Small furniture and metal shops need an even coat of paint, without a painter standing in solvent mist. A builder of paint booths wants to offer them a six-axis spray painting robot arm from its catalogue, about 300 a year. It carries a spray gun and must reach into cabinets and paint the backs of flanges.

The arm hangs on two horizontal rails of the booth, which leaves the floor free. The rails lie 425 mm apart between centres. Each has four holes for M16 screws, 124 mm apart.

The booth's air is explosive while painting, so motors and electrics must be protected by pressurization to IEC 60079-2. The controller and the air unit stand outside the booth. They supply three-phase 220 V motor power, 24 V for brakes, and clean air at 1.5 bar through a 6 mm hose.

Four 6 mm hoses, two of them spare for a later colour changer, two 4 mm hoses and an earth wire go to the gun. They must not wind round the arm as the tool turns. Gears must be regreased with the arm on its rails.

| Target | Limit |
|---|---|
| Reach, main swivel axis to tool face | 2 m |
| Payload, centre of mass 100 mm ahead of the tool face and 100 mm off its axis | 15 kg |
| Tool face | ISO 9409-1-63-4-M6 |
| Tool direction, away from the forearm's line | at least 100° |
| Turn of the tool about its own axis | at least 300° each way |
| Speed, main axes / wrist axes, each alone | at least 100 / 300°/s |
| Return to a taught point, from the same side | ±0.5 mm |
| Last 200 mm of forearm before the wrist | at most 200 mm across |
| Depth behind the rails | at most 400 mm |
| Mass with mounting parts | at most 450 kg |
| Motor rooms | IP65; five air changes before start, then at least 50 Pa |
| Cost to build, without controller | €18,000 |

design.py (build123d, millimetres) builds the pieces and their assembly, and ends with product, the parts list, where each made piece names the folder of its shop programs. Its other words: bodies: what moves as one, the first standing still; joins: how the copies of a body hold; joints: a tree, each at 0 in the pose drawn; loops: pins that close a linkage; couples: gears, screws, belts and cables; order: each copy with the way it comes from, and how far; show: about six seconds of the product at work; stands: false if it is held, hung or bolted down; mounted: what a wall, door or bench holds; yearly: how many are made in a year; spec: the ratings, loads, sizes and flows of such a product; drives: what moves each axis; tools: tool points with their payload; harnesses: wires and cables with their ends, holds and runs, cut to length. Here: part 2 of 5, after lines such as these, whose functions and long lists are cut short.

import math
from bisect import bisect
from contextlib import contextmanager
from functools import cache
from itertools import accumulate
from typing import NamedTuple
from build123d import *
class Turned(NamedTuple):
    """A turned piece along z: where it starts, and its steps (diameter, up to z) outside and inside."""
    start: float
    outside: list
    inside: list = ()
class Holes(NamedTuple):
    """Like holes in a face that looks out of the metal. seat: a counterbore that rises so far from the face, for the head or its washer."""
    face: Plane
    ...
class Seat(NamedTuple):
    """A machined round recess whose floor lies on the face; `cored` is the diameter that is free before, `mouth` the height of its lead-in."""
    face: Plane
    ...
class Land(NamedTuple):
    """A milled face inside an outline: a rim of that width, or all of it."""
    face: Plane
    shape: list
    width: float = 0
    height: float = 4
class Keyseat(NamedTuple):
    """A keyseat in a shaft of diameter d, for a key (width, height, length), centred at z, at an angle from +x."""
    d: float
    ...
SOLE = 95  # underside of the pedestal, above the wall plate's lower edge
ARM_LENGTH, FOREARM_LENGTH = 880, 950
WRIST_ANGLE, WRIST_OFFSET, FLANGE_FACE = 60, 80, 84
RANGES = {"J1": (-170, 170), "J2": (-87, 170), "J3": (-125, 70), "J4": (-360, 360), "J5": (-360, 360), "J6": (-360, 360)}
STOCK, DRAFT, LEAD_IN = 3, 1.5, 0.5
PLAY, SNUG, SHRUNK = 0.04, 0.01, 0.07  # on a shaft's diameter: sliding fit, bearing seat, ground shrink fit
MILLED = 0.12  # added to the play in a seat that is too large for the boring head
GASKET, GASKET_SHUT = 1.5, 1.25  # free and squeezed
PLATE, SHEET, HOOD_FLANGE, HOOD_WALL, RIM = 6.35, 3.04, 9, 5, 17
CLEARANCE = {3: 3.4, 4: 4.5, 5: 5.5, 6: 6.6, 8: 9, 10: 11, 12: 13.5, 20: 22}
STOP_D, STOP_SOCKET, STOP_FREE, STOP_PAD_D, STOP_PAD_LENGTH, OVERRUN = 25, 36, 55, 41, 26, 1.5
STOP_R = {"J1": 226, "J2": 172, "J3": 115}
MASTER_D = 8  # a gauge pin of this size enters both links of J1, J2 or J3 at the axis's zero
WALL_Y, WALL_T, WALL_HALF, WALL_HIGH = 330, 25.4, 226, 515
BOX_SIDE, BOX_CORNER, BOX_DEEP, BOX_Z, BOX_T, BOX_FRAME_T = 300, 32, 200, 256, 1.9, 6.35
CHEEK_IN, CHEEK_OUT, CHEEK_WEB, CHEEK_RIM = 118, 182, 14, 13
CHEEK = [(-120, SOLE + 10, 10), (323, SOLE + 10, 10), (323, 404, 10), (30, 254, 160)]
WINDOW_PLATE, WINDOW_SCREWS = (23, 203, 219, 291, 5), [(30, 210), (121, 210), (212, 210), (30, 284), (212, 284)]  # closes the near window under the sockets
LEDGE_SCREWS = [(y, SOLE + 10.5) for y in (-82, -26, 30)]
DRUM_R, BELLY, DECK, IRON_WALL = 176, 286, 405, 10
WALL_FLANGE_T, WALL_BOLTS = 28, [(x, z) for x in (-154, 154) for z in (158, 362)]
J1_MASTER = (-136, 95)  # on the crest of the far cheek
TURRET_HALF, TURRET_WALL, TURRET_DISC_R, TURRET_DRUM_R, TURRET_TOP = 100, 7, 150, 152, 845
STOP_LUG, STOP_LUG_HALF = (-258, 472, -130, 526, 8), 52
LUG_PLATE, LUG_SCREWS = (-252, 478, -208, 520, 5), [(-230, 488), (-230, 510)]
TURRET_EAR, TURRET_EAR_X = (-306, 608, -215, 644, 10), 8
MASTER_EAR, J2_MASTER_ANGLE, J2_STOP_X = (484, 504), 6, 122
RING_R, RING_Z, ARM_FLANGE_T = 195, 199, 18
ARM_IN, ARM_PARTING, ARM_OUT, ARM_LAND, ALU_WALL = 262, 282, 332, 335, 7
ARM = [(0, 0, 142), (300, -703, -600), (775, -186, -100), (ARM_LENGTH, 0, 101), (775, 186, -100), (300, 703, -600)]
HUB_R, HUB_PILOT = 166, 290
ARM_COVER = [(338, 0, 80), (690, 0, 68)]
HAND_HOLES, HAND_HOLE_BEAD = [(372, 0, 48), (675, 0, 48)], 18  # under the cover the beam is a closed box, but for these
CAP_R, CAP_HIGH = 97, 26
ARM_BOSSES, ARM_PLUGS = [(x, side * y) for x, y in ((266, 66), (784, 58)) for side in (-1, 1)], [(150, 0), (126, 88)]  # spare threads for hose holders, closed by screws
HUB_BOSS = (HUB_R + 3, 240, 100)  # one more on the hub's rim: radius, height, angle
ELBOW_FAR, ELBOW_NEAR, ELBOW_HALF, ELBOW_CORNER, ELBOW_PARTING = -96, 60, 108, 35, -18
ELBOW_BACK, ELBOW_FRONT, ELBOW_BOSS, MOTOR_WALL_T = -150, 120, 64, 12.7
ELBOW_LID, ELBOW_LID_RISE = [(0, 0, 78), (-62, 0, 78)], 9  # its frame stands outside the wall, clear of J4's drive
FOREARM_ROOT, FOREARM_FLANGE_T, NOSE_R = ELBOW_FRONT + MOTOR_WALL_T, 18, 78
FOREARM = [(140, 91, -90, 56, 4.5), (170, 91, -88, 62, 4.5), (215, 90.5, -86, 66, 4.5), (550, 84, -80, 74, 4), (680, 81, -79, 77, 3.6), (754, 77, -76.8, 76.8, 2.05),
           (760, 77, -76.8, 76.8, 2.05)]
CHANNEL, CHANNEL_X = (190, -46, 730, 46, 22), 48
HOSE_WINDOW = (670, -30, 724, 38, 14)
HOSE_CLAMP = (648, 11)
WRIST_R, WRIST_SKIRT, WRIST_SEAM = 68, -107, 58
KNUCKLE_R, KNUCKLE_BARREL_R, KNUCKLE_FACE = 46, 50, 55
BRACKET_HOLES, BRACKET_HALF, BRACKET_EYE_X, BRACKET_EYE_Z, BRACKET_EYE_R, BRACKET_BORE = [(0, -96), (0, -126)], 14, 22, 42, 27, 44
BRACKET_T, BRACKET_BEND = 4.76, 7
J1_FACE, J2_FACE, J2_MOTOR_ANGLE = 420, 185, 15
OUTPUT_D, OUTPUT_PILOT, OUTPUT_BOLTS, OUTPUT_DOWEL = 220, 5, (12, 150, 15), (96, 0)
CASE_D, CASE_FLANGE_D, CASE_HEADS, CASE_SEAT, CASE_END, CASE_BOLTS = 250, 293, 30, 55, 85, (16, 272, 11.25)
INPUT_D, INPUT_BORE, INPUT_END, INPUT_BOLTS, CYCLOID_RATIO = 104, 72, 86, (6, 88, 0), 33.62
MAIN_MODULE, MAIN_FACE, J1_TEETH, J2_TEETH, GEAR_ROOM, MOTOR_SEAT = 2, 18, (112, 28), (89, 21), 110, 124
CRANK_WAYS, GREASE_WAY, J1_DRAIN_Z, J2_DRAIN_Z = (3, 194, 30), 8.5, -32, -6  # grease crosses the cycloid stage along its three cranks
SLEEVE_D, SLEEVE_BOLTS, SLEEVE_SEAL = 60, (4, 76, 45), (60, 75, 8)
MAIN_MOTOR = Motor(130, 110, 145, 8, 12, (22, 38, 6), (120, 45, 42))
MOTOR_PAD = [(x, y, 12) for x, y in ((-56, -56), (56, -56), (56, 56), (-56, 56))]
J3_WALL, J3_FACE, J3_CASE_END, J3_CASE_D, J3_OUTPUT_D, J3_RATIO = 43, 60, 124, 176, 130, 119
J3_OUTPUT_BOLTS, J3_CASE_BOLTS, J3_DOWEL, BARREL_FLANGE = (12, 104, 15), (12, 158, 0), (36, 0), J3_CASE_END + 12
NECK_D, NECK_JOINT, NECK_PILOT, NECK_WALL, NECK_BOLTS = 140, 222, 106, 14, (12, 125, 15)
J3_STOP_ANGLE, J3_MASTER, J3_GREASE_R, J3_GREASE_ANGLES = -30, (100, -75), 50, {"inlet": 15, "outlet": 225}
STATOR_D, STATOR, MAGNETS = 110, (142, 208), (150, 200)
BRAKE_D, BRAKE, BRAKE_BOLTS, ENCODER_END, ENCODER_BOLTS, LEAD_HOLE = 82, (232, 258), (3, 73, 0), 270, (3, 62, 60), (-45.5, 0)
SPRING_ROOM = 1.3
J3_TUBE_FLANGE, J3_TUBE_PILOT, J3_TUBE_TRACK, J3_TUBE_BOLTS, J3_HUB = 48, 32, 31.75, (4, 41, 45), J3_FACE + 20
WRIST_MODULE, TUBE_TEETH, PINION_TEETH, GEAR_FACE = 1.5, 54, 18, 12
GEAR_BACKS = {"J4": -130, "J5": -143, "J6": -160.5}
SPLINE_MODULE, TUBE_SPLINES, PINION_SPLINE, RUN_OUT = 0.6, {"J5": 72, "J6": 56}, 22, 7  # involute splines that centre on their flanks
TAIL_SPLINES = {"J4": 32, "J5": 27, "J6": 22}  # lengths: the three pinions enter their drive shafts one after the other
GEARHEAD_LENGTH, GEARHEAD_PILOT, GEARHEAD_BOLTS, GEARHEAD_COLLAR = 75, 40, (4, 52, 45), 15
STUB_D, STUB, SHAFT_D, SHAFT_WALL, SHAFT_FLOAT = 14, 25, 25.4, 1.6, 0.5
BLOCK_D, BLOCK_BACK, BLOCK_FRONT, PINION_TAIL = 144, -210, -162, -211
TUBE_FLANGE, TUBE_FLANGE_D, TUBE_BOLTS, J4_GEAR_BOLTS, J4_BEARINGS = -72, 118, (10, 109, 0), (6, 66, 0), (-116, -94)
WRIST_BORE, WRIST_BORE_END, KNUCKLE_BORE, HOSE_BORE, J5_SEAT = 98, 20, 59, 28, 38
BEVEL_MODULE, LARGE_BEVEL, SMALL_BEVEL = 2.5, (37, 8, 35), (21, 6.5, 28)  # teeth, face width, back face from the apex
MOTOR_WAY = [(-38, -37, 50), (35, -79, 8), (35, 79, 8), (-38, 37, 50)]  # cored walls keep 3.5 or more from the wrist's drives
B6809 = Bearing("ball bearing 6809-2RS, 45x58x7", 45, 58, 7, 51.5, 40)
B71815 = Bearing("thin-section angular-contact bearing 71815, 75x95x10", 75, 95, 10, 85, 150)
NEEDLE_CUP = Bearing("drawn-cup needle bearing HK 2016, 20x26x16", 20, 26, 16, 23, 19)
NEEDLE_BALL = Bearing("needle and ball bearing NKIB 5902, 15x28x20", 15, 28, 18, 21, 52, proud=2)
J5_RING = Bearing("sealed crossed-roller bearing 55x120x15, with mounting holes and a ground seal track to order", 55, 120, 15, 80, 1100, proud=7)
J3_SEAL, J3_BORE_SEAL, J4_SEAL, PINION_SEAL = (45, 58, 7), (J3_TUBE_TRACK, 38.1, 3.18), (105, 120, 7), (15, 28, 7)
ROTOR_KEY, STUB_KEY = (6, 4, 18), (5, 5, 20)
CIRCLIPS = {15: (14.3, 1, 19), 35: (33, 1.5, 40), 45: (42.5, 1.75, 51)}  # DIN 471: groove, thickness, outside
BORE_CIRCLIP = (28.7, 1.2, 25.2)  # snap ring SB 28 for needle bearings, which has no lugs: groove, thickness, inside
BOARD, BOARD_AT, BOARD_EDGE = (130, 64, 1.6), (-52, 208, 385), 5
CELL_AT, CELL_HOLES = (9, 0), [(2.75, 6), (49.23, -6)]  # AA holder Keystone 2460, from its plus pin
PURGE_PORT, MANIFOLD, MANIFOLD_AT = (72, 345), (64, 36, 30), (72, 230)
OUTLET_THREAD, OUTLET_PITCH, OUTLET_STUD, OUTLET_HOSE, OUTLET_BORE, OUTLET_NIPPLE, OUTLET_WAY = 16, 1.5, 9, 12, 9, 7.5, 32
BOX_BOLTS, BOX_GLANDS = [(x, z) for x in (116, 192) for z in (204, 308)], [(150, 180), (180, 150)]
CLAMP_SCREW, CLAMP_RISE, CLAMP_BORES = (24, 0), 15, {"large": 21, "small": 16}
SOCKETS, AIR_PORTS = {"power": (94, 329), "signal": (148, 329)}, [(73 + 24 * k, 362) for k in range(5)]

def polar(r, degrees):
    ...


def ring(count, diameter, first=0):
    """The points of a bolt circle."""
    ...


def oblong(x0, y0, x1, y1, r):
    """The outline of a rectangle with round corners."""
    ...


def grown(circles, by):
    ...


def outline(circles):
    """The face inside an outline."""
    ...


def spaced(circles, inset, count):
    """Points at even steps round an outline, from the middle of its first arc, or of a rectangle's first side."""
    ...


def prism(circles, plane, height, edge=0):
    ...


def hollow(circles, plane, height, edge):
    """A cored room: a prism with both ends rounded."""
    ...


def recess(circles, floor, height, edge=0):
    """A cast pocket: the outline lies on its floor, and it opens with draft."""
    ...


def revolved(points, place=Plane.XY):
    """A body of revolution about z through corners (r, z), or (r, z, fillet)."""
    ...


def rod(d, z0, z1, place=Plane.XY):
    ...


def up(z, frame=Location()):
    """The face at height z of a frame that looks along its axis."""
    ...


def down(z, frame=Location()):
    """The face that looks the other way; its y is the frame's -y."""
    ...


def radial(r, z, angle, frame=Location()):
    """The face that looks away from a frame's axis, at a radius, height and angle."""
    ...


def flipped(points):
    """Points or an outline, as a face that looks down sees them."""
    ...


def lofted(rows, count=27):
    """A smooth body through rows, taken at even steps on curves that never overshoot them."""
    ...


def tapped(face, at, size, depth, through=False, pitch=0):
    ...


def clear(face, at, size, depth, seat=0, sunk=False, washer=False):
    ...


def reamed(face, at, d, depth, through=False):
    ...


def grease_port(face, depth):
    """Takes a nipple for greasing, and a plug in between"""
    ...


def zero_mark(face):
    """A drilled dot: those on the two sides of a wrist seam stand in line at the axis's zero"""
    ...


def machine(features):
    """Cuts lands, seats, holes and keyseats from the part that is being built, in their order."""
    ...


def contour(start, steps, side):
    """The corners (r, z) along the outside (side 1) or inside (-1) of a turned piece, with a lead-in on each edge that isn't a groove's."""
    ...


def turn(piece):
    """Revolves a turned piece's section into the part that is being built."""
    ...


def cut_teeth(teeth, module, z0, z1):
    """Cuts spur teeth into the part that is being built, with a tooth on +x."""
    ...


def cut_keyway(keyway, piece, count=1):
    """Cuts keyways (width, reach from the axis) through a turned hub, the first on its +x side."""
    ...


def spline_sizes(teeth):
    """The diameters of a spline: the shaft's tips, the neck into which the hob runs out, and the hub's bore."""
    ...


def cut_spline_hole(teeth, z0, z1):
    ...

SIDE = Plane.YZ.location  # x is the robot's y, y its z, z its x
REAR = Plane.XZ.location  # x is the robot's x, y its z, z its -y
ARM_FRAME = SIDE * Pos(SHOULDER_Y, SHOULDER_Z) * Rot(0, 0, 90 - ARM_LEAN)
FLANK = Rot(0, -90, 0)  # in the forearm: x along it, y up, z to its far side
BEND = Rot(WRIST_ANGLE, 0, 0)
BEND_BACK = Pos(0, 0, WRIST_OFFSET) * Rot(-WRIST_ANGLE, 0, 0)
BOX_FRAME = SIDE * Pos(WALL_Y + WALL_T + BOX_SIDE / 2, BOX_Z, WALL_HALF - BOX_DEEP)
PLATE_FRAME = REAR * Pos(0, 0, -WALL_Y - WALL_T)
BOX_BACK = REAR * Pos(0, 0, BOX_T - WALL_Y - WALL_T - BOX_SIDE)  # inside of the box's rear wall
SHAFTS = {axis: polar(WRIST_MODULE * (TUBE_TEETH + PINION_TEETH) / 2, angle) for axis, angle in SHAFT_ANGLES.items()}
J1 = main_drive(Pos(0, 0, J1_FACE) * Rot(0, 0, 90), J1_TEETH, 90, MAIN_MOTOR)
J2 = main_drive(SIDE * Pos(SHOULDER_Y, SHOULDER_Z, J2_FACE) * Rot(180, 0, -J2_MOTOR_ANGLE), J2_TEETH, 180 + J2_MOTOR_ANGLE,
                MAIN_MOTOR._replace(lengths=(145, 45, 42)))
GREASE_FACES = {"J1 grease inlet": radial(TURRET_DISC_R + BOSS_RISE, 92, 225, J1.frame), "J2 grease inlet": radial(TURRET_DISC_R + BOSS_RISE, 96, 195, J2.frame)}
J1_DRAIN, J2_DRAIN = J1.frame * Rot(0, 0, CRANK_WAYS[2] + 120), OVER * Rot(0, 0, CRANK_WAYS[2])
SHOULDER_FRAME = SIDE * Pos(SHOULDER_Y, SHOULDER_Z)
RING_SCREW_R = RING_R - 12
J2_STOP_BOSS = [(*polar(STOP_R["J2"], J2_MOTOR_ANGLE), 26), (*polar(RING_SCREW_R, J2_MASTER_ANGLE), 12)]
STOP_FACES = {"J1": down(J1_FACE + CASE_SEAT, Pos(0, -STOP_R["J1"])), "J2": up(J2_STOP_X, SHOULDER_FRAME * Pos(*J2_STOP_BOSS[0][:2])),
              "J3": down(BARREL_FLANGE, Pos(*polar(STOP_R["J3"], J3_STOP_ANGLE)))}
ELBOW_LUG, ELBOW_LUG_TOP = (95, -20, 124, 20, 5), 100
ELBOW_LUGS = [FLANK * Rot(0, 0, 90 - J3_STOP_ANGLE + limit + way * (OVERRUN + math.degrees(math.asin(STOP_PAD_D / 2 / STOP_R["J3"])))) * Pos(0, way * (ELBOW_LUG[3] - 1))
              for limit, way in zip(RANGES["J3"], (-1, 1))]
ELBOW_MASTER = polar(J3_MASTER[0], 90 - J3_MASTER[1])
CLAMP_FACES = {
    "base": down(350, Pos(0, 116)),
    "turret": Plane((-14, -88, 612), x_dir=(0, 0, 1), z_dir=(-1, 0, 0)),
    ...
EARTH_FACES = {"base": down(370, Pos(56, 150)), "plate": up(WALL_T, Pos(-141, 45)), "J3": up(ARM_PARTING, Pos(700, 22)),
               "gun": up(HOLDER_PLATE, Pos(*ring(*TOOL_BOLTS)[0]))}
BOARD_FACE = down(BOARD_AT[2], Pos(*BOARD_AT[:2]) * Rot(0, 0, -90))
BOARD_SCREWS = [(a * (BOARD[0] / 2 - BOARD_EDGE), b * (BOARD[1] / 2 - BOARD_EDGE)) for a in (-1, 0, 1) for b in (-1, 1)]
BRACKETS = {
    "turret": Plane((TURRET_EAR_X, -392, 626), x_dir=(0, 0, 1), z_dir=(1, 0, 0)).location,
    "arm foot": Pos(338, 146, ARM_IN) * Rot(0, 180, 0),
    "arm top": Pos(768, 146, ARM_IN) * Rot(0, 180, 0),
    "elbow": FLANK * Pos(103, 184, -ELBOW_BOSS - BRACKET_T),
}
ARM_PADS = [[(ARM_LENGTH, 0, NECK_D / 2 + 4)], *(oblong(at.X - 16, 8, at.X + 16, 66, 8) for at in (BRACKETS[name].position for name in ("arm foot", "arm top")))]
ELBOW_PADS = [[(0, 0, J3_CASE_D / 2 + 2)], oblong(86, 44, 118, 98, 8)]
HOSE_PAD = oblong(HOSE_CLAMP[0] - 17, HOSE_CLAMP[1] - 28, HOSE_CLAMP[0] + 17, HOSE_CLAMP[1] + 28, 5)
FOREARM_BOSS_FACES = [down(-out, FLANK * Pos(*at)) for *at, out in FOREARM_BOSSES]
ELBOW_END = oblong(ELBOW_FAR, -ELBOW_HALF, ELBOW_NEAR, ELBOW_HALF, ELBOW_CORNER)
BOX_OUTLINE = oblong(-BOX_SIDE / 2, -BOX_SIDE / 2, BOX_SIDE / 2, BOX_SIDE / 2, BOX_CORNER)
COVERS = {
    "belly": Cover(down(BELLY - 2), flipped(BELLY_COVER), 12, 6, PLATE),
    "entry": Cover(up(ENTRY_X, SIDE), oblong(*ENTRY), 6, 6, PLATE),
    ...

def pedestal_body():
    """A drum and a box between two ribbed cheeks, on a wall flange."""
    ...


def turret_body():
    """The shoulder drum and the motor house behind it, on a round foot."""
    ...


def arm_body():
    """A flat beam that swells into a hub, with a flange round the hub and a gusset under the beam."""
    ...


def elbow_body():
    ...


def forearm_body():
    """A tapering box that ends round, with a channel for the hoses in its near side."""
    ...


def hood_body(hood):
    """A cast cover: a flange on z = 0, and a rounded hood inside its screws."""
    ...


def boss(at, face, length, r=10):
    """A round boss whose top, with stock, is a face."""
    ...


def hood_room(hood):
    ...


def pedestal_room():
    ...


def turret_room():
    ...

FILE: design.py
@cache
def arm_room():
    floor, roof = ARM_IN + 1 + ALU_WALL, ARM_OUT - ALU_WALL
    mouth = HUB_PILOT / 2 - STOCK
    with BuildPart() as part:
        add(hollow(grown(ARM, -ALU_WALL - 1), up(floor), roof - floor, 9))
        add(revolved([(0, RING_Z - 10), (mouth, RING_Z - 10), (mouth, 214), (HUB_R - 11, 226, 8), (HUB_R - 14, 250, 30), (128, 302), (0, 302)]))
        loft([up(z) * outline([(60, 0, root), (tip, 0, r)]) for z, root, tip, r in ((222, 88, 168, 81), (248, 94, 208, 84), (floor + 4, 97, 224, 85))])
        add([prism(grown(rim, -1), up(ARM_LAND - 15), 20) for rim in (ARM_COVER, [(ARM_LENGTH, 0, CAP_R)])],
            mode=Mode.SUBTRACT)  # frames that take the covers' screws
        add(prism([(ARM_LENGTH, 0, CAP_R - RIM)], up(ARM_LAND - 20), 30))
        add(prism(grown(ARM_COVER, -RIM), up(roof - 10), 10, 4))
        add([prism(grown([hole], HAND_HOLE_BEAD), up(ARM_LAND - 15), 20) for hole in HAND_HOLES], mode=Mode.SUBTRACT)
        add([prism([hole], up(ARM_LAND - 20), 30) for hole in HAND_HOLES])
        add([prism(pad, up(ARM_IN), NECK_WALL + STOCK) for pad in ARM_PADS], mode=Mode.SUBTRACT)
        add(prism([(ARM_LENGTH, 0, CAP_R + 14)], up(ARM_IN), NECK_WALL, 5), mode=Mode.SUBTRACT)  # a thick floor carries the neck's moment to the walls
        add(rod(NECK_PILOT - 2 * STOCK, ARM_IN - 10, ARM_IN + NECK_WALL + 8, Pos(ARM_LENGTH, 0)))
        add([boss(CLAMP_SCREW, CLAMP_FACES[name], 18) for name in ("arm foot", "arm top")] + [boss((0, 0), EARTH_FACES["J3"], 18)], mode=Mode.SUBTRACT)
        add([boss(at, up(ARM_LAND), 20, 9) for at in (*ARM_BOSSES, *ARM_PLUGS)], mode=Mode.SUBTRACT)
    return part.part


@cache
def elbow_room():
    with BuildPart() as part:
        add(hollow(grown(ELBOW_END, -ALU_WALL - 1), up(ELBOW_BACK + 18), ELBOW_FRONT - ELBOW_BACK - 44, 5))
        add([prism([pad], down(-J3_WALL, FLANK), 20) for pad in flipped([(0, 0, 72), (*ELBOW_MASTER, 11)])], mode=Mode.SUBTRACT)
        add([prism(oblong(60, -26, ELBOW_LUG[2] + 8, 26, 10), down(-J3_WALL, lug), 20) for lug in ELBOW_LUGS], mode=Mode.SUBTRACT)
        add(prism(grown(ELBOW_END, -RIM), up(ELBOW_BACK - 10), 34))
        add(boss(CLAMP_SCREW, CLAMP_FACES["elbow"], 24), mode=Mode.SUBTRACT)
        add(prism(MOTOR_WAY, up(ELBOW_FRONT - 34), 44))
        add(prism(grown(ELBOW_LID, -RIM), up(-ELBOW_FAR - 20, FLANK), 32))
        add(prism([(0, 0, J3_TUBE_FLANGE / 2 + 4)], down(4 - J3_WALL, FLANK), 34))
    return part.part


@cache
def forearm_room():
    wall = ALU_WALL - 1
    rows = [(z, min(half - wall, 84), far + wall, near - wall, n) for z, half, far, near, n in FOREARM[1:-2]]
    nose, neck = BLOCK_D / 2 - STOCK, FOREARM_LENGTH + BLOCK_BACK - 2
    with BuildPart() as part:
        add(lofted([(FOREARM_ROOT - 10, *rows[0][1:]), *rows, (neck, nose - 1, 1 - nose, nose - 1, 2.05)]))
        add(rod(2 * nose, neck, FOREARM_LENGTH + BLOCK_FRONT + 12))
        add(recess(flipped(grown(oblong(*CHANNEL), wall)), down(wall - CHANNEL_X, FLANK), 50, 12), mode=Mode.SUBTRACT)
        add(prism(flipped(HOSE_PAD), down(14 - CHANNEL_X, FLANK), 12), mode=Mode.SUBTRACT)
        add(prism(flipped(oblong(*HOSE_WINDOW)), down(16 - CHANNEL_X, FLANK), 20))
    return part.part


@cache
def wrist_room():
    with BuildPart() as part:
        add(rod(WRIST_BORE - 2 * STOCK, WRIST_SKIRT - 10, -WRIST_BORE_END))
        add(rod(J4_SEAL[1] - 2 * STOCK, WRIST_SKIRT - 10, TUBE_FLANGE - STOCK))
        Sphere(WRIST_BORE / 2 + 6)
        add(rod(WRIST_BORE - 2 * STOCK, WRIST_BORE_END, WRIST_SEAM + 10, BEND))
        add(rod(J5_RING.outside - 2 * STOCK, J5_SEAT + STOCK, WRIST_SEAM + 10, BEND))
    return part.part


@cache
def knuckle_room():
    r = KNUCKLE_BORE / 2
    with BuildPart() as part:
        add(revolved([(0, WRIST_SEAM - 10), (r, WRIST_SEAM - 10), (r, WRIST_OFFSET + r, r - 1), (0, WRIST_OFFSET + r)]))
        add(rod(KNUCKLE_BORE - 1, 2, KNUCKLE_FACE + 14, BEND_BACK))
    return part.part


# ---------------------------------------------------------------- covers and gaskets


def cover_screws(cover):
    return spaced(cover.rim, RIM / 2 - 0.5, cover.count)


def cover_holes(cover):
    """The clearance holes in a cover that lies on z = 0."""
    return clear(up(cover.thick), cover_screws(cover), cover.size, cover.thick, HOOD_FLANGE + 1 - cover.thick if cover.top else 0, cover.sunk)


def cover_seat(name):
    """The land and the threads that take a cover."""
    cover = COVERS[name]
    return {f"{name} cover land": Land(cover.face, cover.rim, RIM), f"{name} cover threads": tapped(cover.face, cover_screws(cover), cover.size, 2 * cover.size)}


def clamp_seat(name):
    return {f"{name} clamp boss": Land(CLAMP_FACES[name], [(*CLAMP_SCREW, 11)]), f"{name} clamp thread": tapped(CLAMP_FACES[name], [CLAMP_SCREW], 6, 12)}


def earth_seat(name):
    return {"earth boss": Land(EARTH_FACES[name], [(0, 0, 11)]), "earth thread": tapped(EARTH_FACES[name], [(0, 0)], 6, 13)}


def reducer_drain(frame, z, rim):
    """Two drillings from a main reducer's output face to a plug in the rim of the piece that carries it"""
    crank, port = CRANK_WAYS[1] / 2, radial(rim, z, 0, frame)
    return {"outlet well": Holes(up(0, frame), [(crank, 0)], GREASE_WAY, 5 - z, through=False),
            "drain way": Holes(port, [(0, 0)], GREASE_WAY - 0.5, rim - crank - 1, through=False), "grease outlet": grease_port(port, 10)}


def plate(shape, thick):
    """Extrudes a flat blank into the part that is being built."""
    with BuildSketch() as blank:
        add(outline(shape))
    extrude(blank.sketch, thick)


def hood_cuts(hood):
    return {"sealing face": Land(down(0), flipped(hood.rim), RIM + 12), "screw holes": cover_holes(hood)}


def make_hood(name):
    with BuildPart() as part:
        add(hood_body(COVERS[name]))
        add(hood_room(COVERS[name]), mode=Mode.SUBTRACT)
        machine(hood_cuts(COVERS[name]))
    return part.part


def make_lid(name):
    cover = COVERS[name]
    with BuildPart() as part:
        plate(cover.rim, cover.thick)
        machine({"screw holes": cover_holes(cover)})
    return part.part


def make_gasket(name):
    """A flat gasket, drawn at its free thickness"""
    cover = COVERS[name]
    with BuildPart() as part:
        with BuildSketch():
            add(outline(cover.rim))
            add(outline(grown(cover.rim, -RIM)), mode=Mode.SUBTRACT)
            with Locations(*cover_screws(cover)):
                Circle(CLEARANCE[cover.size] / 2, mode=Mode.SUBTRACT)
        extrude(amount=GASKET)
    return part.part


# ---------------------------------------------------------------- base
WALL_PLATE = oblong(-WALL_HALF, 0, WALL_HALF, WALL_HIGH, 12)
WALL_PLATE_CUTS = {
    # Two rails of the booth cross behind the plate, over and under the purge box
    "rail threads": tapped(down(0), flipped([(x, z) for x in (-186, -62, 62, 186) for z in (45, WALL_HIGH - 45)]), 16, 16),
    "purge way": Holes(up(WALL_T), [PURGE_PORT], OUTLET_WAY, WALL_T),
    "earth thread": tapped(EARTH_FACES["plate"], [(0, 0)], 6, 13),
    "pedestal threads": tapped(up(WALL_T), WALL_BOLTS, 20, WALL_T, True),
    "box threads": tapped(down(0), flipped(BOX_BOLTS), 8, 15),
}


def make_wall_plate():
    with BuildPart() as part:
        plate(WALL_PLATE, WALL_T)
        machine(WALL_PLATE_CUTS)
    return part.part


PEDESTAL_CUTS = {
    "wall face": Land(down(-WALL_Y, REAR), flipped(oblong(-214, SOLE - 4, 214, DECK + 12, 10))),
    "wall bolts": clear(up(WALL_FLANGE_T - WALL_Y, REAR), WALL_BOLTS, 20, WALL_FLANGE_T, seat=5),
    "purge outlet": tapped(down(-WALL_Y, REAR), flipped([PURGE_PORT]), OUTLET_THREAD, WALL_FLANGE_T + 1, True, OUTLET_PITCH),
    "J1 rim": Land(up(OUTPUT_PILOT, J1.frame), [(0, 0, CHEEK_IN - 1)], 10),
    "J1 seat": Seat(up(0, J1.frame), OUTPUT_D + MILLED, OUTPUT_PILOT + STOCK, 96, OUTPUT_PILOT),
    "J1 dowel": reamed(up(0, J1.frame), [OUTPUT_DOWEL], 10, 11),
    "J1 bolts": clear(down(-22, J1.frame), ring(*OUTPUT_BOLTS), 12, 22, seat=4),
    "J1 mastering hole": reamed(up(sum(CHEEK[3][1:])), [J1_MASTER], MASTER_D, CHEEK_RIM + 1, True),
    "ledge threads": tapped(up(CHEEK_OUT + 12, SIDE), LEDGE_SCREWS, 8, 12),
    "window plate threads": tapped(up(CHEEK_OUT, SIDE), WINDOW_SCREWS, 5, 9.5),
    **reducer_drain(J1_DRAIN, J1_DRAIN_Z, DRUM_R),
    **cover_seat("belly"),
    **cover_seat("entry"),
    **clamp_seat("base"),
    **earth_seat("base"),
    **{f"board boss {k}": Land(BOARD_FACE, [(*at, 8)]) for k, at in enumerate(BOARD_SCREWS, 1)},
    "board threads": tapped(BOARD_FACE, BOARD_SCREWS, 3, 8),
}


def make_pedestal():
    with BuildPart() as part:
        add(pedestal_body())
        add(pedestal_room(), mode=Mode.SUBTRACT)
        machine(PEDESTAL_CUTS)
    return part.part


# A jam-nut socket comes from inside with its wires on; the flat of its hole keeps it from turning
SOCKET_D, SOCKET_FLAT = 36, 16.5
SOCKET_HOLES = [[(x, y, SOCKET_D / 2 + 0.3), *((x + side * 7.2, y + SOCKET_FLAT - 0.7, 1) for side in (1, -1))] for x, y in SOCKETS.values()]
ENTRY_CUTS = {
    "screw holes": cover_holes(COVERS["entry"]),
    "air ports": tapped(up(PLATE), AIR_PORTS, 10, PLATE, True, 1),
}


def make_entry_plate():
    with BuildPart() as part:
        plate(COVERS["entry"].rim, PLATE)
        extrude([outline(hole) for hole in SOCKET_HOLES], PLATE, mode=Mode.SUBTRACT)
        machine(ENTRY_CUTS)
    return part.part


WINDOW_PLATE_CUTS = {"screw holes": clear(up(BOX_T), WINDOW_SCREWS, 5, BOX_T)}


def make_window_plate():
    with BuildPart() as part:
        plate(oblong(*WINDOW_PLATE), BOX_T)
        machine(WINDOW_PLATE_CUTS)
    return part.part


STOP_PIN = Turned(-STOP_SOCKET, [(STOP_D - PLAY, 0), (30, 2), (STOP_D, STOP_FREE)])


def make_stop_pin():
    with BuildPart() as part:
        turn(STOP_PIN)
    return part.part


def make_encoder_board():
    """Spreads the encoders' supply and backs it up from a cell"""
    with BuildPart() as part:
        with BuildSketch():
            Rectangle(*BOARD[:2])
            with Locations(*BOARD_SCREWS):
                Circle(1.6, mode=Mode.SUBTRACT)
            with Locations(CELL_AT), Locations(*CELL_HOLES):
                Circle(1.3, mode=Mode.SUBTRACT)
        extrude(amount=BOARD[2])
    return part.part


MANIFOLD_CUTS = {
    "through port": tapped(up(MANIFOLD[2]), [(0, 0)], OUTLET_THREAD, MANIFOLD[2], True, OUTLET_PITCH),
    "switch port": tapped(up(MANIFOLD[1] / 2, Pos(0, 0, MANIFOLD[2] / 2) * Rot(-90, 0, 0)), [(0, 0)], 10, 13, pitch=1),
    "screw threads": tapped(down(0), ring(2, 50), 6, 13),
}


def make_manifold():
    """The purge outlet: one port each for the flow switch, the pressure switch and the relief valve"""
    with BuildPart() as part:
        plate(oblong(-MANIFOLD[0] / 2, -MANIFOLD[1] / 2, MANIFOLD[0] / 2, MANIFOLD[1] / 2, 3), MANIFOLD[2])
        machine(MANIFOLD_CUTS)
    return part.part


BOX_FRONT_FACE = down(-BOX_T, BOX_FRAME.inverse() * PLATE_FRAME)
BOX_BACK_FACE = down(-BOX_T, BOX_FRAME.inverse() * BOX_BACK)
BOX_WALL_CUTS = {
    "plate screws": clear(BOX_FRONT_FACE, flipped(BOX_BOLTS), 8, BOX_T),
    "purge way": Holes(BOX_FRONT_FACE, flipped([PURGE_PORT]), OUTLET_WAY, BOX_T),
    "valve hole": Holes(BOX_BACK_FACE, flipped([MANIFOLD_AT]), 30, BOX_T),
    "manifold screws": clear(BOX_BACK_FACE, flipped([(MANIFOLD_AT[0] + x, MANIFOLD_AT[1]) for x, _ in MANIFOLD_CUTS["screw threads"].at]), 6, BOX_T),
    "gland holes": Holes(BOX_BACK_FACE, flipped(BOX_GLANDS), 12.5, BOX_T),
}


def make_box_wall():
    with BuildPart() as part:
        with BuildSketch():
            add(outline(BOX_OUTLINE))
            add(outline(grown(BOX_OUTLINE, -BOX_T)), mode=Mode.SUBTRACT)
        extrude(amount=BOX_DEEP - BOX_T)
        machine(BOX_WALL_CUTS)
    return part.part


def make_box_end():
    with BuildPart() as part:
        plate(COVERS["box"].rim, BOX_T)
    return part.part


BOX_FRAME_CUTS = {"lid threads": tapped(down(0), cover_screws(COVERS["box"]), COVERS["box"].size, BOX_FRAME_T, True)}


def make_box_frame():
    with BuildPart() as part:
        plate(COVERS["box"].rim, BOX_FRAME_T)
        extrude(outline(grown(COVERS["box"].rim, -RIM)), BOX_FRAME_T, mode=Mode.SUBTRACT)
        machine(BOX_FRAME_CUTS)
    return part.part


# ---------------------------------------------------------------- turret, J1 and J2


def drive_seats(axis, drive):
    """What the turret offers a reducer, its seal and its motor"""
    return {
        f"{axis} case face": Land(down(CASE_SEAT, drive.frame), [(0, 0, TURRET_DISC_R)], 28),
        f"{axis} case pilot": Seat(down(CASE_END + 1, drive.frame), CASE_D + MILLED, CASE_END + 1 - CASE_SEAT, CASE_D - 16, CASE_END + 1 - CASE_SEAT),
        f"{axis} seal seat": Seat(down(GEAR_ROOM + SLEEVE_SEAL[2], drive.frame), SLEEVE_SEAL[1], SLEEVE_SEAL[2] + STOCK, 66, SLEEVE_SEAL[2] + STOCK),
        f"{axis} case threads": tapped(down(CASE_SEAT, drive.frame), ring(*CASE_BOLTS), 10, 18),
        f"{axis} motor face": Land(up(MOTOR_SEAT, drive.motor), MOTOR_PAD, 52),
        f"{axis} motor pilot": Seat(up(MOTOR_SEAT - 6, drive.motor), MAIN_MOTOR.pilot + MILLED, 6, MAIN_MOTOR.pilot - 2 * STOCK, 6),
        f"{axis} motor threads": tapped(up(MOTOR_SEAT, drive.motor), ring(4, MAIN_MOTOR.bolts, 45), 8, 21),
    }


TURRET_CUTS = {
    **drive_seats("J1", J1),
    **drive_seats("J2", J2),
    **cover_seat("turret"),
    **cover_seat("motor"),
    **clamp_seat("turret"),
    "lug land": Land(STOP_FACES["J1"], oblong(-STOP_LUG_HALF, -100, STOP_LUG_HALF, 34, 8)),
    "stop seat": Land(STOP_FACES["J2"], [(0, 0, 14.5)]),
    **{f"{axis} stop socket": reamed(STOP_FACES[axis], [(0, 0)], STOP_D, STOP_SOCKET + 1) for axis in ("J1", "J2")},
    "J1 mastering hole": reamed(down(MASTER_EAR[0]), flipped([J1_MASTER]), MASTER_D, MASTER_EAR[1] - MASTER_EAR[0], True),
    "J2 mastering hole": reamed(up(J2_STOP_X + STOCK, SHOULDER_FRAME), [J2_STOP_BOSS[1][:2]], MASTER_D, 12),
    "ear face": Land(up(TURRET_EAR_X, SIDE), oblong(TURRET_EAR[0] - 120, TURRET_EAR[1] - 7, -250, TURRET_EAR[3] + 7, 24), 25),
    "bracket threads": tapped(up(0, BRACKETS["turret"]), BRACKET_HOLES, 6, 12),
    "lug plate threads": tapped(up(STOP_LUG_HALF, SIDE), LUG_SCREWS, 6, 12),
    **{name: grease_port(face, 36) for name, face in GREASE_FACES.items()},
}


def make_turret():
    with BuildPart() as part:
        add(turret_body())
        add(turret_room(), mode=Mode.SUBTRACT)
        machine(TURRET_CUTS)
    return part.part


LUG_PLATE_CUTS = {"screw holes": clear(up(PLATE), LUG_SCREWS, 6, PLATE)}


def make_lug_plate():
    """A plate on the side of the turret's stop lug."""
    with BuildPart() as part:
        plate(oblong(*LUG_PLATE), PLATE)
        machine(LUG_PLATE_CUTS)
    return part.part


DOG, DOG_SCREWS = (20, 60, 26), [(0, -16), (0, 16)]
DOG_OUTLINE = oblong(-DOG[0] / 2, -DOG[1] / 2, DOG[0] / 2, DOG[1] / 2, 6.5)
DOG_CUTS = {"screw holes": clear(up(DOG[2] - 9), DOG_SCREWS, 8, DOG[2] - 9, seat=9)}
DOG_ANGLE = math.degrees(math.asin((DOG[1] + STOP_PAD_D) / 2 / STOP_R["J2"]))
DOG_FACES = [down(0, Rot(0, 0, J2_MOTOR_ANGLE - 90 - limit + way * (OVERRUN + DOG_ANGLE)) * Pos(polar(STOP_R["J2"], DOG_ANGLE)[0], 0))
             for limit, way in zip(RANGES["J2"], (1, -1))]


def make_stop_dog():
    """Sunk into the shoulder disc, it meets J2's stop pin end on; its pocket takes the blow"""
    with BuildPart() as part:
        plate(DOG_OUTLINE, DOG[2])
        machine(DOG_CUTS)
    return part.part


CENTRE_GEAR_CUTS = {"screw holes": clear(up(INPUT_END + 11), ring(*INPUT_BOLTS), 6, 11, seat=7)}


def centre_gear_blank(drive):
    return Turned(INPUT_END - 4, [(INPUT_BORE - PLAY, INPUT_END), (MAIN_MODULE * (drive.gear + 2), INPUT_END + MAIN_FACE)], [(SLEEVE_D + 3, INPUT_END + MAIN_FACE)])


def make_centre_gear(drive):
    """The wheel on a main reducer's hollow input"""
    with BuildPart() as part:
        turn(centre_gear_blank(drive))
        machine(CENTRE_GEAR_CUTS)
        cut_teeth(drive.gear, MAIN_MODULE, INPUT_END, INPUT_END + MAIN_FACE)
    return part.part


PINION_FACE, PINION_KEYWAY = (INPUT_END + 0.5, INPUT_END + MAIN_FACE + 1), (6, 13.8)
PINION_CUTS = {"set screw": tapped(up(17, Pos(0, 0, MOTOR_SEAT - 11) * Rot(-90, 0, 0)), [(0, 0)], 5, 6.5, True)}


def motor_pinion_blank(drive):
    return Turned(PINION_FACE[0], [(MAIN_MODULE * (drive.pinion + 2), PINION_FACE[1]), (34, MOTOR_SEAT - 5)], [(MAIN_MOTOR.shaft[0], MOTOR_SEAT - 5)])


def make_motor_pinion(drive):
    """Keyed to a main motor's shaft"""
    with BuildPart() as part:
        turn(motor_pinion_blank(drive))
        cut_keyway(PINION_KEYWAY, motor_pinion_blank(drive))
        machine(PINION_CUTS)
        cut_teeth(drive.pinion, MAIN_MODULE, *PINION_FACE)
    return part.part


CABLE_SLEEVE = Turned(-4, [(88, 0), (SLEEVE_D - PLAY, MOTOR_SEAT - 4)], [(SLEEVE_D - 7, MOTOR_SEAT - 4)])
SLEEVE_CUTS = {"screw holes": clear(down(-4), ring(*SLEEVE_BOLTS), 4, 4)}


def make_cable_sleeve():
    """Keeps a main reducer's grease from the harness, and carries the seal's track"""
    with BuildPart() as part:
        turn(CABLE_SLEEVE)
        machine(SLEEVE_CUTS)
    return part.part


# ---------------------------------------------------------------- lower arm and J3
RING_SCREWS, RING_DOWEL = [polar(RING_SCREW_R, angle) for angle in range(60, 301, 16)], (-RING_SCREW_R, 0)
RING_MASTER = polar(RING_SCREW_R, J2_MASTER_ANGLE - 90)
SHOULDER_DISC = Turned(-OUTPUT_PILOT, [(2 * RING_R, RING_Z - J2_FACE), (HUB_PILOT - 2 * MILLED, RING_Z - J2_FACE + 4)], [(96, RING_Z - J2_FACE + 4)])
DISC_FRAME = ARM_FRAME * Pos(0, 0, J2_FACE)
DISC_CUTS = {
    "J2 seat": Seat(down(0), OUTPUT_D + MILLED, OUTPUT_PILOT, 96, OUTPUT_PILOT),
    "J2 dowel": reamed(down(0), [OUTPUT_DOWEL], 10, 18, True),
    "J2 bolts": clear(up(18), ring(*OUTPUT_BOLTS), 12, 18),
    "arm threads": tapped(up(RING_Z - J2_FACE), RING_SCREWS, 8, RING_Z - J2_FACE + OUTPUT_PILOT, True),
    "arm dowel": reamed(up(RING_Z - J2_FACE), [RING_DOWEL], 10, 11),
    "mastering hole": reamed(up(RING_Z - J2_FACE), [RING_MASTER], MASTER_D, RING_Z - J2_FACE + OUTPUT_PILOT, True),
    **{f"dog pocket {k}": Land(face, grown(DOG_OUTLINE, MILLED - 1.5), height=OUTPUT_PILOT) for k, face in enumerate(DOG_FACES, 1)},
    **{f"dog threads {k}": tapped(face, DOG_SCREWS, 8, RING_Z - J2_FACE, True) for k, face in enumerate(DOG_FACES, 1)},
    **reducer_drain(J2_DRAIN, J2_DRAIN_Z, RING_R),
}


def make_shoulder_disc():
    with BuildPart() as part:
        turn(SHOULDER_DISC)
        machine(DISC_CUTS)
    return part.part


NECK_DOWELS = ring(2, NECK_BOLTS[1])

ARM_CUTS = {
    "hub face": Land(down(RING_Z), [(0, 0, RING_R)], RING_R - HUB_PILOT / 2 + STOCK),
    "hub pilot": Seat(down(RING_Z + 6), HUB_PILOT, 6, HUB_PILOT - 2 * STOCK, 6),
    "hub dowel": reamed(down(RING_Z), [RING_DOWEL], 10, ARM_FLANGE_T, True),
    "ring screws": clear(up(RING_Z + 9), RING_SCREWS, 8, 9, seat=ARM_FLANGE_T - 8, washer=True),
    "mastering way": Holes(down(RING_Z), flipped([RING_MASTER]), MASTER_D + 1, ARM_FLANGE_T),
    "holder threads": tapped(up(ARM_LAND), ARM_BOSSES, 8, 12),
    "plug threads": tapped(up(ARM_OUT), ARM_PLUGS, 6, 8),
    "hub boss thread": tapped(radial(*HUB_BOSS), [(0, 0)], 6, 8),
    "neck face": Land(down(ARM_IN), ARM_PADS[0], 26),
    "neck bore": Seat(down(ARM_IN + NECK_WALL + STOCK + 1, Pos(ARM_LENGTH, 0)), NECK_PILOT, NECK_WALL + 2 * STOCK + 1, NECK_PILOT - 2 * STOCK,
                      NECK_WALL + STOCK + 1),
    "neck screws": clear(up(ARM_IN + NECK_WALL, Pos(ARM_LENGTH, 0)), ring(*NECK_BOLTS), 8, NECK_WALL, seat=STOCK + 1, washer=True),
    "neck dowels": reamed(down(ARM_IN, Pos(ARM_LENGTH, 0)), NECK_DOWELS, 8, NECK_WALL + STOCK, True),
    "lower bracket pad": Land(down(ARM_IN), flipped(ARM_PADS[1])),
    "upper bracket pad": Land(down(ARM_IN), flipped(ARM_PADS[2])),
    **{f"{name} bracket threads": tapped(up(0, BRACKETS[name]), BRACKET_HOLES, 6, 11) for name in ("arm foot", "arm top")},
    **cover_seat("arm"),
    **cover_seat("cap"),
    **clamp_seat("arm foot"),
    **clamp_seat("arm top"),
    **earth_seat("J3"),
}


def make_lower_arm():
    with BuildPart() as part:
        add(arm_body())
        add(arm_room(), mode=Mode.SUBTRACT)
        machine(ARM_CUTS)
    return part.part


MOTOR_BARREL = Turned(J3_CASE_END - 5, [(J3_OUTPUT_D - PLAY, J3_CASE_END), (J3_CASE_D, BARREL_FLANGE), (NECK_D, NECK_JOINT)],
                      [(J3_SEAL[1], 126), (53, 129), (B6809.seat, 136), (STATOR_D - 6, STATOR[0]), (STATOR_D, NECK_JOINT)])
STATOR_SLOT = Keyseat(STATOR_D, 190, (6.2, 4, 20), 2, J3_STOP_ANGLE)  # a set screw stands in it
BARREL_CUTS = {
    "flange screws": clear(up(BARREL_FLANGE), ring(*J3_CASE_BOLTS), 8, BARREL_FLANGE - J3_CASE_END),
    "neck threads": tapped(up(NECK_JOINT), ring(*NECK_BOLTS), 8, 19),
    "neck dowels": reamed(up(NECK_JOINT), NECK_DOWELS, 8, 10),
    "stator screw": tapped(radial(NECK_D / 2, STATOR_SLOT.z, STATOR_SLOT.angle), [(0, 0)], 6, 16, True),
    # From the flange's rim to the reducer's grease room
    "grease ways": Holes(down(MOTOR_BARREL.start), flipped([polar(J3_GREASE_R, angle) for angle in J3_GREASE_ANGLES.values()]), 5, 12, through=False),
    **{f"grease {port} {name}": holes for port, angle in J3_GREASE_ANGLES.items() for face in [radial(J3_CASE_D / 2, J3_CASE_END + 6, angle)]
       for name, holes in (("thread", tapped(face, [(0, 0)], 6, 8)), ("way", Holes(face, [(0, 0)], 4, J3_CASE_D / 2 - J3_GREASE_R, through=False)))},
}


def make_motor_barrel():
    """The neck between lower arm and elbow; it houses J3's stator."""
    with BuildPart() as part:
        turn(MOTOR_BARREL)
        machine(BARREL_CUTS)
    return part.part


STOP_BRACKET_SCREWS = [polar(J3_CASE_BOLTS[1] / 2, angle) for angle in (270, 300, 330, 0)]
STOP_BRACKET = [(*STOP_BRACKET_SCREWS[0], 8), (*polar(*J3_MASTER), 12), (*polar(STOP_R["J3"], J3_STOP_ANGLE), 24), (*STOP_BRACKET_SCREWS[-1], 8),
                (0, 0, -NECK_D / 2 - 0.5)]
STOP_BRACKET_CUTS = {"screw holes": clear(up(STOP_SOCKET), STOP_BRACKET_SCREWS, 8, STOP_SOCKET),
                     "stop socket": reamed(up(STOP_SOCKET), [STOP_BRACKET[2][:2]], STOP_D, STOP_SOCKET, True),
                     "mastering hole": reamed(up(STOP_SOCKET), [polar(*J3_MASTER)], MASTER_D, STOP_SOCKET, True)}


def make_stop_bracket():
    """Carries J3's stop pin behind the neck, under four of the barrel's screws"""
    with BuildPart() as part:
        plate(STOP_BRACKET, STOP_SOCKET)
        machine(STOP_BRACKET_CUTS)
    return part.part


BRAKE_HOUSING = Turned(NECK_JOINT - 4, [(STATOR_D - PLAY, NECK_JOINT), (NECK_D, ARM_IN), (NECK_PILOT - PLAY - MILLED, ARM_IN + 4)],
                       [(B6809.outside + PLAY, NECK_JOINT + 3 + SPRING_ROOM), (46, BRAKE[0]), (101, ARM_IN + 4)])
BRAKE_HOUSING_CUTS = {
    "neck screws": clear(down(NECK_JOINT), ring(*NECK_BOLTS), 8, ARM_IN - NECK_JOINT),
    "neck dowels": reamed(down(NECK_JOINT), NECK_DOWELS, 8, ARM_IN - NECK_JOINT, True),
    "brake threads": tapped(down(NECK_JOINT - 4), ring(*BRAKE_BOLTS), 4, 14, True),
    "lead hole": Holes(down(NECK_JOINT - 4), [LEAD_HOLE], 9, 14),
}


def make_brake_housing():
    with BuildPart() as part:
        turn(BRAKE_HOUSING)
        machine(BRAKE_HOUSING_CUTS)
    return part.part


ROTOR_SHAFT = Turned(86, [(44 - PLAY, 118), (45 + SNUG, 136), (49, MAGNETS[0]), (50 - PLAY, MAGNETS[1]), (54, 212), (50, NECK_JOINT - 4),
                          (45 + SNUG, NECK_JOINT + 4), (44 - PLAY, BRAKE[1]), (42 - PLAY, ENCODER_END)], [(J3_BORE_SEAL[1], 93.5), (35, ENCODER_END)])
ROTOR_SHAFT_CUTS = {"reducer keyseat": Keyseat(44, 105, ROTOR_KEY, 2.2), "brake keyseat": Keyseat(44, 245, ROTOR_KEY, 2.2)}


def make_rotor_shaft():
    """J3's hollow motor shaft"""
    with BuildPart() as part:
        turn(ROTOR_SHAFT)
        machine(ROTOR_SHAFT_CUTS)
    return part.part


J3_TUBE = Turned(J3_FACE - 4, [(J3_TUBE_FLANGE, J3_FACE), (J3_TUBE_PILOT + SNUG, J3_HUB), (J3_TUBE_TRACK, 98), (31, ENCODER_END + 6)], [(27, ENCODER_END + 6)])
J3_TUBE_CUTS = {"screw holes": clear(down(J3_TUBE.start), ring(*J3_TUBE_BOLTS), 3, J3_FACE - J3_TUBE.start)}


def make_j3_cable_tube():
    """Shields the harness from J3's shaft. Flange and pilot hold it true in the reducer's output, and two seals in a row run on its hardened, ground track"""
    with BuildPart() as part:
        turn(J3_TUBE)
        machine(J3_TUBE_CUTS)
    return part.part


def make_tube(d, wall, length):
    with BuildPart() as part:
        with BuildSketch():
            Circle(d / 2)
            Circle(d / 2 - wall, mode=Mode.SUBTRACT)
        extrude(amount=length)
    return part.part


def make_conduit_bracket():
    """A flat arm, and a bent-up eye through which the conduit passes."""
    eye, r = Plane.YZ.offset(BRACKET_EYE_X), BRACKET_EYE_R
    with BuildPart() as part:
        plate(oblong(-BRACKET_HALF, BRACKET_HOLES[1][1] - 12, BRACKET_HALF, r + 6, 5), BRACKET_T)
        with BuildSketch(Plane.XZ):
            with BuildLine():
                FilletPolyline((0, BRACKET_T / 2), (BRACKET_EYE_X + BRACKET_T / 2, BRACKET_T / 2), (BRACKET_EYE_X + BRACKET_T / 2, BRACKET_EYE_Z),
                               radius=BRACKET_BEND + BRACKET_T / 2)
            trace(line_width=BRACKET_T)
        extrude(amount=r, both=True)
        for radius, mode in ((r, Mode.ADD), (BRACKET_BORE / 2, Mode.SUBTRACT)):
            extrude(eye * outline([(0, BRACKET_EYE_Z, radius)]), BRACKET_T, mode=mode)
        machine({"screw holes": clear(up(BRACKET_T), BRACKET_HOLES, 6, BRACKET_T)})
    return part.part


# ---------------------------------------------------------------- elbow and forearm
FOREARM_SCREWS = [(ELBOW_PARTING + x, side * (ELBOW_HALF - 8.5)) for side in (-1, 1) for x in (-37, 0, 37)]
FOREARM_DOWELS = [(ELBOW_PARTING + side * 18.5, side * (ELBOW_HALF - 10)) for side in (-1, 1)]
ELBOW_CUTS = {
    "J3 rim": Land(down(-ELBOW_BOSS, FLANK), ELBOW_PADS[0], 28),
    "bracket pad": Land(down(-ELBOW_BOSS, FLANK), flipped(ELBOW_PADS[1])),
    "J3 seat": Seat(down(-J3_FACE, FLANK), J3_OUTPUT_D + MILLED, ELBOW_BOSS + STOCK - J3_FACE, J3_TUBE_FLANGE, ELBOW_BOSS - J3_FACE),
    "J3 dowel": reamed(down(-J3_FACE, FLANK), [J3_DOWEL], 6, 8),
    "J3 bolts": clear(up(-J3_WALL - 8, FLANK), ring(*J3_OUTPUT_BOLTS), 8, J3_FACE - J3_WALL - 8, seat=8.5, washer=True),
    "mastering hole": reamed(down(-ELBOW_NEAR, FLANK), flipped([ELBOW_MASTER]), MASTER_D, 10),
    "bracket threads": tapped(down(BRACKET_T, BRACKETS["elbow"]), flipped(BRACKET_HOLES), 6, 11),
    "front face": Land(up(ELBOW_FRONT), ELBOW_END, 32),
    "forearm threads": tapped(up(ELBOW_FRONT), FOREARM_SCREWS, 8, 20),
    "forearm dowels": reamed(up(ELBOW_FRONT), FOREARM_DOWELS, 6, 9),
    **cover_seat("rear"),
    **cover_seat("elbow"),
    **clamp_seat("elbow"),
}


def make_elbow_housing():
    with BuildPart() as part:
        add(elbow_body())
        add(elbow_room(), mode=Mode.SUBTRACT)
        machine(ELBOW_CUTS)
    return part.part


MOTOR_WALL_CUTS = {
    "forearm screws": clear(up(MOTOR_WALL_T), FOREARM_SCREWS, 8, MOTOR_WALL_T),
    "diffuser thread": tapped(down(0), [(0, 0)], 5, 6),
    "dowels": reamed(up(MOTOR_WALL_T), FOREARM_DOWELS, 6, MOTOR_WALL_T, True),
    **{f"{axis} pilot": Seat(up(0, Pos(*at)), GEARHEAD_PILOT, MOTOR_WALL_T, GEARHEAD_PILOT - 4) for axis, at in SHAFTS.items()},
    "gearhead screws": clear(up(MOTOR_WALL_T), [(x + u, y + v) for x, y in SHAFTS.values() for u, v in ring(*GEARHEAD_BOLTS)], 5, MOTOR_WALL_T),
}


def make_motor_wall():
    """Carries the three wrist drives, and closes the pressurized elbow toward the open forearm."""
    with BuildPart() as part:
        plate(ELBOW_END, MOTOR_WALL_T)
        machine(MOTOR_WALL_CUTS)
    return part.part


NOSE_SCREWS = [Pos(0, 0, BLOCK_FRONT - 16) * Rot(0, 0, angle) * Rot(0, 90, 0) for angle in (-152, -112, -35, 35, 112, 152)]
HOSE_CLAMP_FACE = down(-CHANNEL_X - 1, FLANK * Pos(*HOSE_CLAMP) * Rot(0, 0, 90))
FOREARM_CUTS = {
    "root face": Land(down(FOREARM_ROOT), ELBOW_END, 44),
    "root screws": clear(up(FOREARM_ROOT + FOREARM_FLANGE_T), FOREARM_SCREWS, 8, FOREARM_FLANGE_T),
    **{f"{name} screw ledge": Land(Plane((ELBOW_PARTING, side * (ELBOW_HALF - 16.7), FOREARM_ROOT + FOREARM_FLANGE_T + 9), (1, 0, 0), (0, side, 0)),
                                   [(-74, 0, 7.5), (74, 0, 7.5)], height=18)
       for name, side in (("upper", 1), ("lower", -1))},
    "root dowels": reamed(down(FOREARM_ROOT), flipped(FOREARM_DOWELS), 6, 9),
    "nose face": Land(up(FOREARM_LENGTH + BLOCK_FRONT), [(0, 0, NOSE_R)], 12),
    "nose bore": Seat(up(FOREARM_LENGTH + BLOCK_BACK - 1), BLOCK_D, BLOCK_FRONT - BLOCK_BACK + 1, BLOCK_D - 10, BLOCK_FRONT - BLOCK_BACK + 1),
    "hose clamp pad": Land(down(-CHANNEL_X - 1, FLANK), flipped(HOSE_PAD)),
    "hose clamp threads": tapped(HOSE_CLAMP_FACE, ring(2, 34), 6, 15, True),
    **{f"boss thread {k}": tapped(face, [(0, 0)], 6, 18, True) for k, face in enumerate(FOREARM_BOSS_FACES, 1)},
    **{f"nose screw {k}": clear(up(NOSE_R, Pos(0, 0, FOREARM_LENGTH) * place), [(0, 0)], 6, 7, sunk=True) for k, place in enumerate(NOSE_SCREWS, 1)},
}


def make_forearm():
    with BuildPart() as part:
        add(forearm_body())
        add(forearm_room(), mode=Mode.SUBTRACT)
        machine(FOREARM_CUTS)
    return part.part


# A drive shaft is clamped to its gearhead, and so stands in line; its other end floats on the pinion's spline
SHAFT_SPIGOT, STUB_KEYWAY, SLIT = (SHAFT_D - 2 * SHAFT_WALL - 0.1, 20), (5, 9.3), (2, 34)
SHAFT_END = Turned(-40, [(36, 0), SHAFT_SPIGOT], [(STUB_D, -6), (STUB_D + 1, SHAFT_SPIGOT[1])])
PINCH_FACE, PINCH_SCREWS = radial(0, SHAFT_END.start + STUB / 2, 0), ring(2, 23, 90)
SHAFT_END_CUTS = {**{f"screw ledge {k}": Land(PINCH_FACE.offset(7), [(0, side * y, 5.3) for y in (13, 20)], height=11) for k, side in ((1, 1), (2, -1))},
                  "screw holes": clear(PINCH_FACE.offset(7), PINCH_SCREWS, 5, 6),
                  "screw threads": tapped(PINCH_FACE.offset(-SLIT[0] / 2), PINCH_SCREWS, 5, 15, True)}
# The seam lies on z = 0, and 25 of relieved wall keep its heat from the hardened spline
FUNNEL, SLEEVE_SPLINE_END = (18, 5), -25
SPLINE_SLEEVE = Turned(-55, [(20, -8), (SHAFT_D - 0.4, 0), (SHAFT_SPIGOT[0], 15)], [(spline_sizes(PINION_SPLINE)[2], SLEEVE_SPLINE_END), (15.5, 15)])
SLEEVE_BORE = [(FUNNEL[0] / 2, SPLINE_SLEEVE.start), (SPLINE_SLEEVE.inside[0][0] / 2, SPLINE_SLEEVE.start + FUNNEL[1]),
               *contour(SPLINE_SLEEVE.start, SPLINE_SLEEVE.inside, -1)[2:]]
SHAFT_START = ELBOW_FRONT + GEARHEAD_COLLAR + SHAFT_FLOAT - SHAFT_END.start
DRIVE_SHAFT = (SHAFT_D, SHAFT_WALL, FOREARM_LENGTH + PINION_TAIL - RUN_OUT + FUNNEL[1] + SPLINE_SLEEVE.start - SHAFT_START)


def make_shaft_end():
    """The slit hub at a drive shaft's rear, which two screws pinch on to the gearhead's keyed stub"""
    with BuildPart() as part:
        turn(SHAFT_END)
        cut_keyway(STUB_KEYWAY, SHAFT_END)
        with BuildSketch(up(SHAFT_END.start)):
            Rectangle(SLIT[0], SHAFT_END.outside[0][0] + 2)
        extrude(amount=SLIT[1], mode=Mode.SUBTRACT)
        machine(SHAFT_END_CUTS)
    return part.part


def make_spline_sleeve():
    """The hub at a drive shaft's front; its funnel finds the pinion's nose, and its spline slides in MoS2 paste"""
    with BuildPart() as part:
        add(revolved(contour(SPLINE_SLEEVE.start, SPLINE_SLEEVE.outside, 1) + SLEEVE_BORE[::-1]))
        cut_spline_hole(PINION_SPLINE, SPLINE_SLEEVE.start, SLEEVE_SPLINE_END)
    return part.part


# ---------------------------------------------------------------- gear case and nested tubes
CASE_SCREWS = [polar(64, angle) for angle in (-130, -52, -18, 18, 52, 130)]
GEAR_CASE = Turned(BLOCK_FRONT, [(2 * NOSE_R, WRIST_SKIRT - 1), (J4_SEAL[0] - PLAY, J4_BEARINGS[1] + B71815.width)],
                   [(B71815.outside + 1, J4_BEARINGS[0]), (B71815.seat, J4_BEARINGS[0] + B71815.width), (88, J4_BEARINGS[1]),
                    (B71815.seat, J4_BEARINGS[1] + B71815.width)])
GEAR_CASE_CUTS = {
    **{f"{axis} pinion pocket": Seat(down(GEAR_BACKS[axis] + GEAR_FACE + 2, Pos(*at)), 34, GEAR_BACKS[axis] + GEAR_FACE + 2 - BLOCK_FRONT)
       for axis, at in SHAFTS.items()},
    "block threads": tapped(down(BLOCK_FRONT), CASE_SCREWS, 6, 14),
    "block dowels": reamed(down(BLOCK_FRONT), [polar(64, 0), polar(64, -144)], 6, 8),
    **{f"grease {port}": grease_port(radial(NOSE_R, -134, angle), 31) for port, angle in (("inlet", 230), ("outlet", 130))},
    "J4 mark": zero_mark(radial(NOSE_R, WRIST_SKIRT - 5, 180)),
}


def make_gear_case():
    with BuildPart() as part:
        turn(GEAR_CASE)
        machine(GEAR_CASE_CUTS)
    return part.part


J6_GEAR_BEARING, PINION_BEARING = BLOCK_FRONT - 10, BLOCK_BACK + 11  # the rear faces of their outer rings
PINION_CLIP = PINION_BEARING - NEEDLE_BALL.proud  # behind the longer inner ring, the shaft's circlip turns clear of the bore's
PINION_BLOCK = Turned(BLOCK_BACK, [(BLOCK_D - PLAY - MILLED, BLOCK_FRONT)], [(66, J6_GEAR_BEARING), (B6809.seat, J6_GEAR_BEARING + B6809.width), (52, BLOCK_FRONT)])
REAR_SEAT = PINION_BEARING + NEEDLE_BALL.width - BLOCK_BACK  # takes bearing, circlip and seal
PINION_BLOCK_CUTS = {
    "shaft ways": Holes(up(BLOCK_FRONT), list(SHAFTS.values()), 23, BLOCK_FRONT - BLOCK_BACK),
    **{f"{axis} front seat": Seat(up(BLOCK_FRONT - NEEDLE_CUP.width, Pos(*at)), NEEDLE_CUP.outside - 0.03, NEEDLE_CUP.width, 23, NEEDLE_CUP.width)
       for axis, at in SHAFTS.items()},
    **{f"{axis} rear seat": Seat(down(BLOCK_BACK + REAR_SEAT, Pos(*at)), NEEDLE_BALL.seat, REAR_SEAT, 23, REAR_SEAT) for axis, at in SHAFTS.items()},
    **{f"{axis} circlip groove": Seat(down(PINION_BEARING, Pos(*at)), BORE_CIRCLIP[0], BORE_CIRCLIP[1] + 0.1) for axis, at in SHAFTS.items()},
    "case screws": clear(down(BLOCK_BACK + 19), CASE_SCREWS, 6, BLOCK_FRONT - BLOCK_BACK - 19, seat=19),
    "case dowels": reamed(up(BLOCK_FRONT), flipped(GEAR_CASE_CUTS["block dowels"].at), 6, 8),
    **{f"nose thread {k}": tapped(up(BLOCK_D / 2, place), [(0, 0)], 6, 16) for k, place in enumerate(NOSE_SCREWS, 1)},
}


def make_pinion_block():
    """Carries the three pinions and J6's gear, and centres the wrist in the forearm"""
    with BuildPart() as part:
        turn(PINION_BLOCK)
        machine(PINION_BLOCK_CUTS)
    return part.part


def groove(shaft, z, beside):
    """The steps of a shaft up to and through the groove of a circlip that bears forward at z."""
    d, thick, _ = CIRCLIPS[shaft]
    return [(beside, z - thick - 0.1), (d, z)]


def tail_spline(axis):
    """Where a wrist pinion's spline starts and ends."""
    return PINION_TAIL - RUN_OUT - TAIL_SPLINES[axis], PINION_TAIL - RUN_OUT


def wrist_pinion_blank(axis):
    back, (tip, neck, _), (z0, z1) = GEAR_BACKS[axis], spline_sizes(PINION_SPLINE), tail_spline(axis)
    return Turned(z0 - 4, [(neck, z0), (tip, z1), (neck, PINION_TAIL), *groove(15, PINION_CLIP, 15 + SNUG), (15 + SNUG, PINION_BEARING + NEEDLE_BALL.width),
                           (NEEDLE_CUP.bore - SNUG, back), (WRIST_MODULE * (PINION_TEETH + 2), back + GEAR_FACE)])


def make_wrist_pinion(axis):
    """A pinion cut on its splined shaft"""
    with BuildPart() as part:
        turn(wrist_pinion_blank(axis))
        cut_teeth(PINION_SPLINE, SPLINE_MODULE, *tail_spline(axis))
        cut_teeth(PINION_TEETH, WRIST_MODULE, GEAR_BACKS[axis], GEAR_BACKS[axis] + GEAR_FACE)
    return part.part


TUBE_TAIL, TUBE_NOSE = J4_BEARINGS[0] + 3, -LARGE_BEVEL[2] - 12
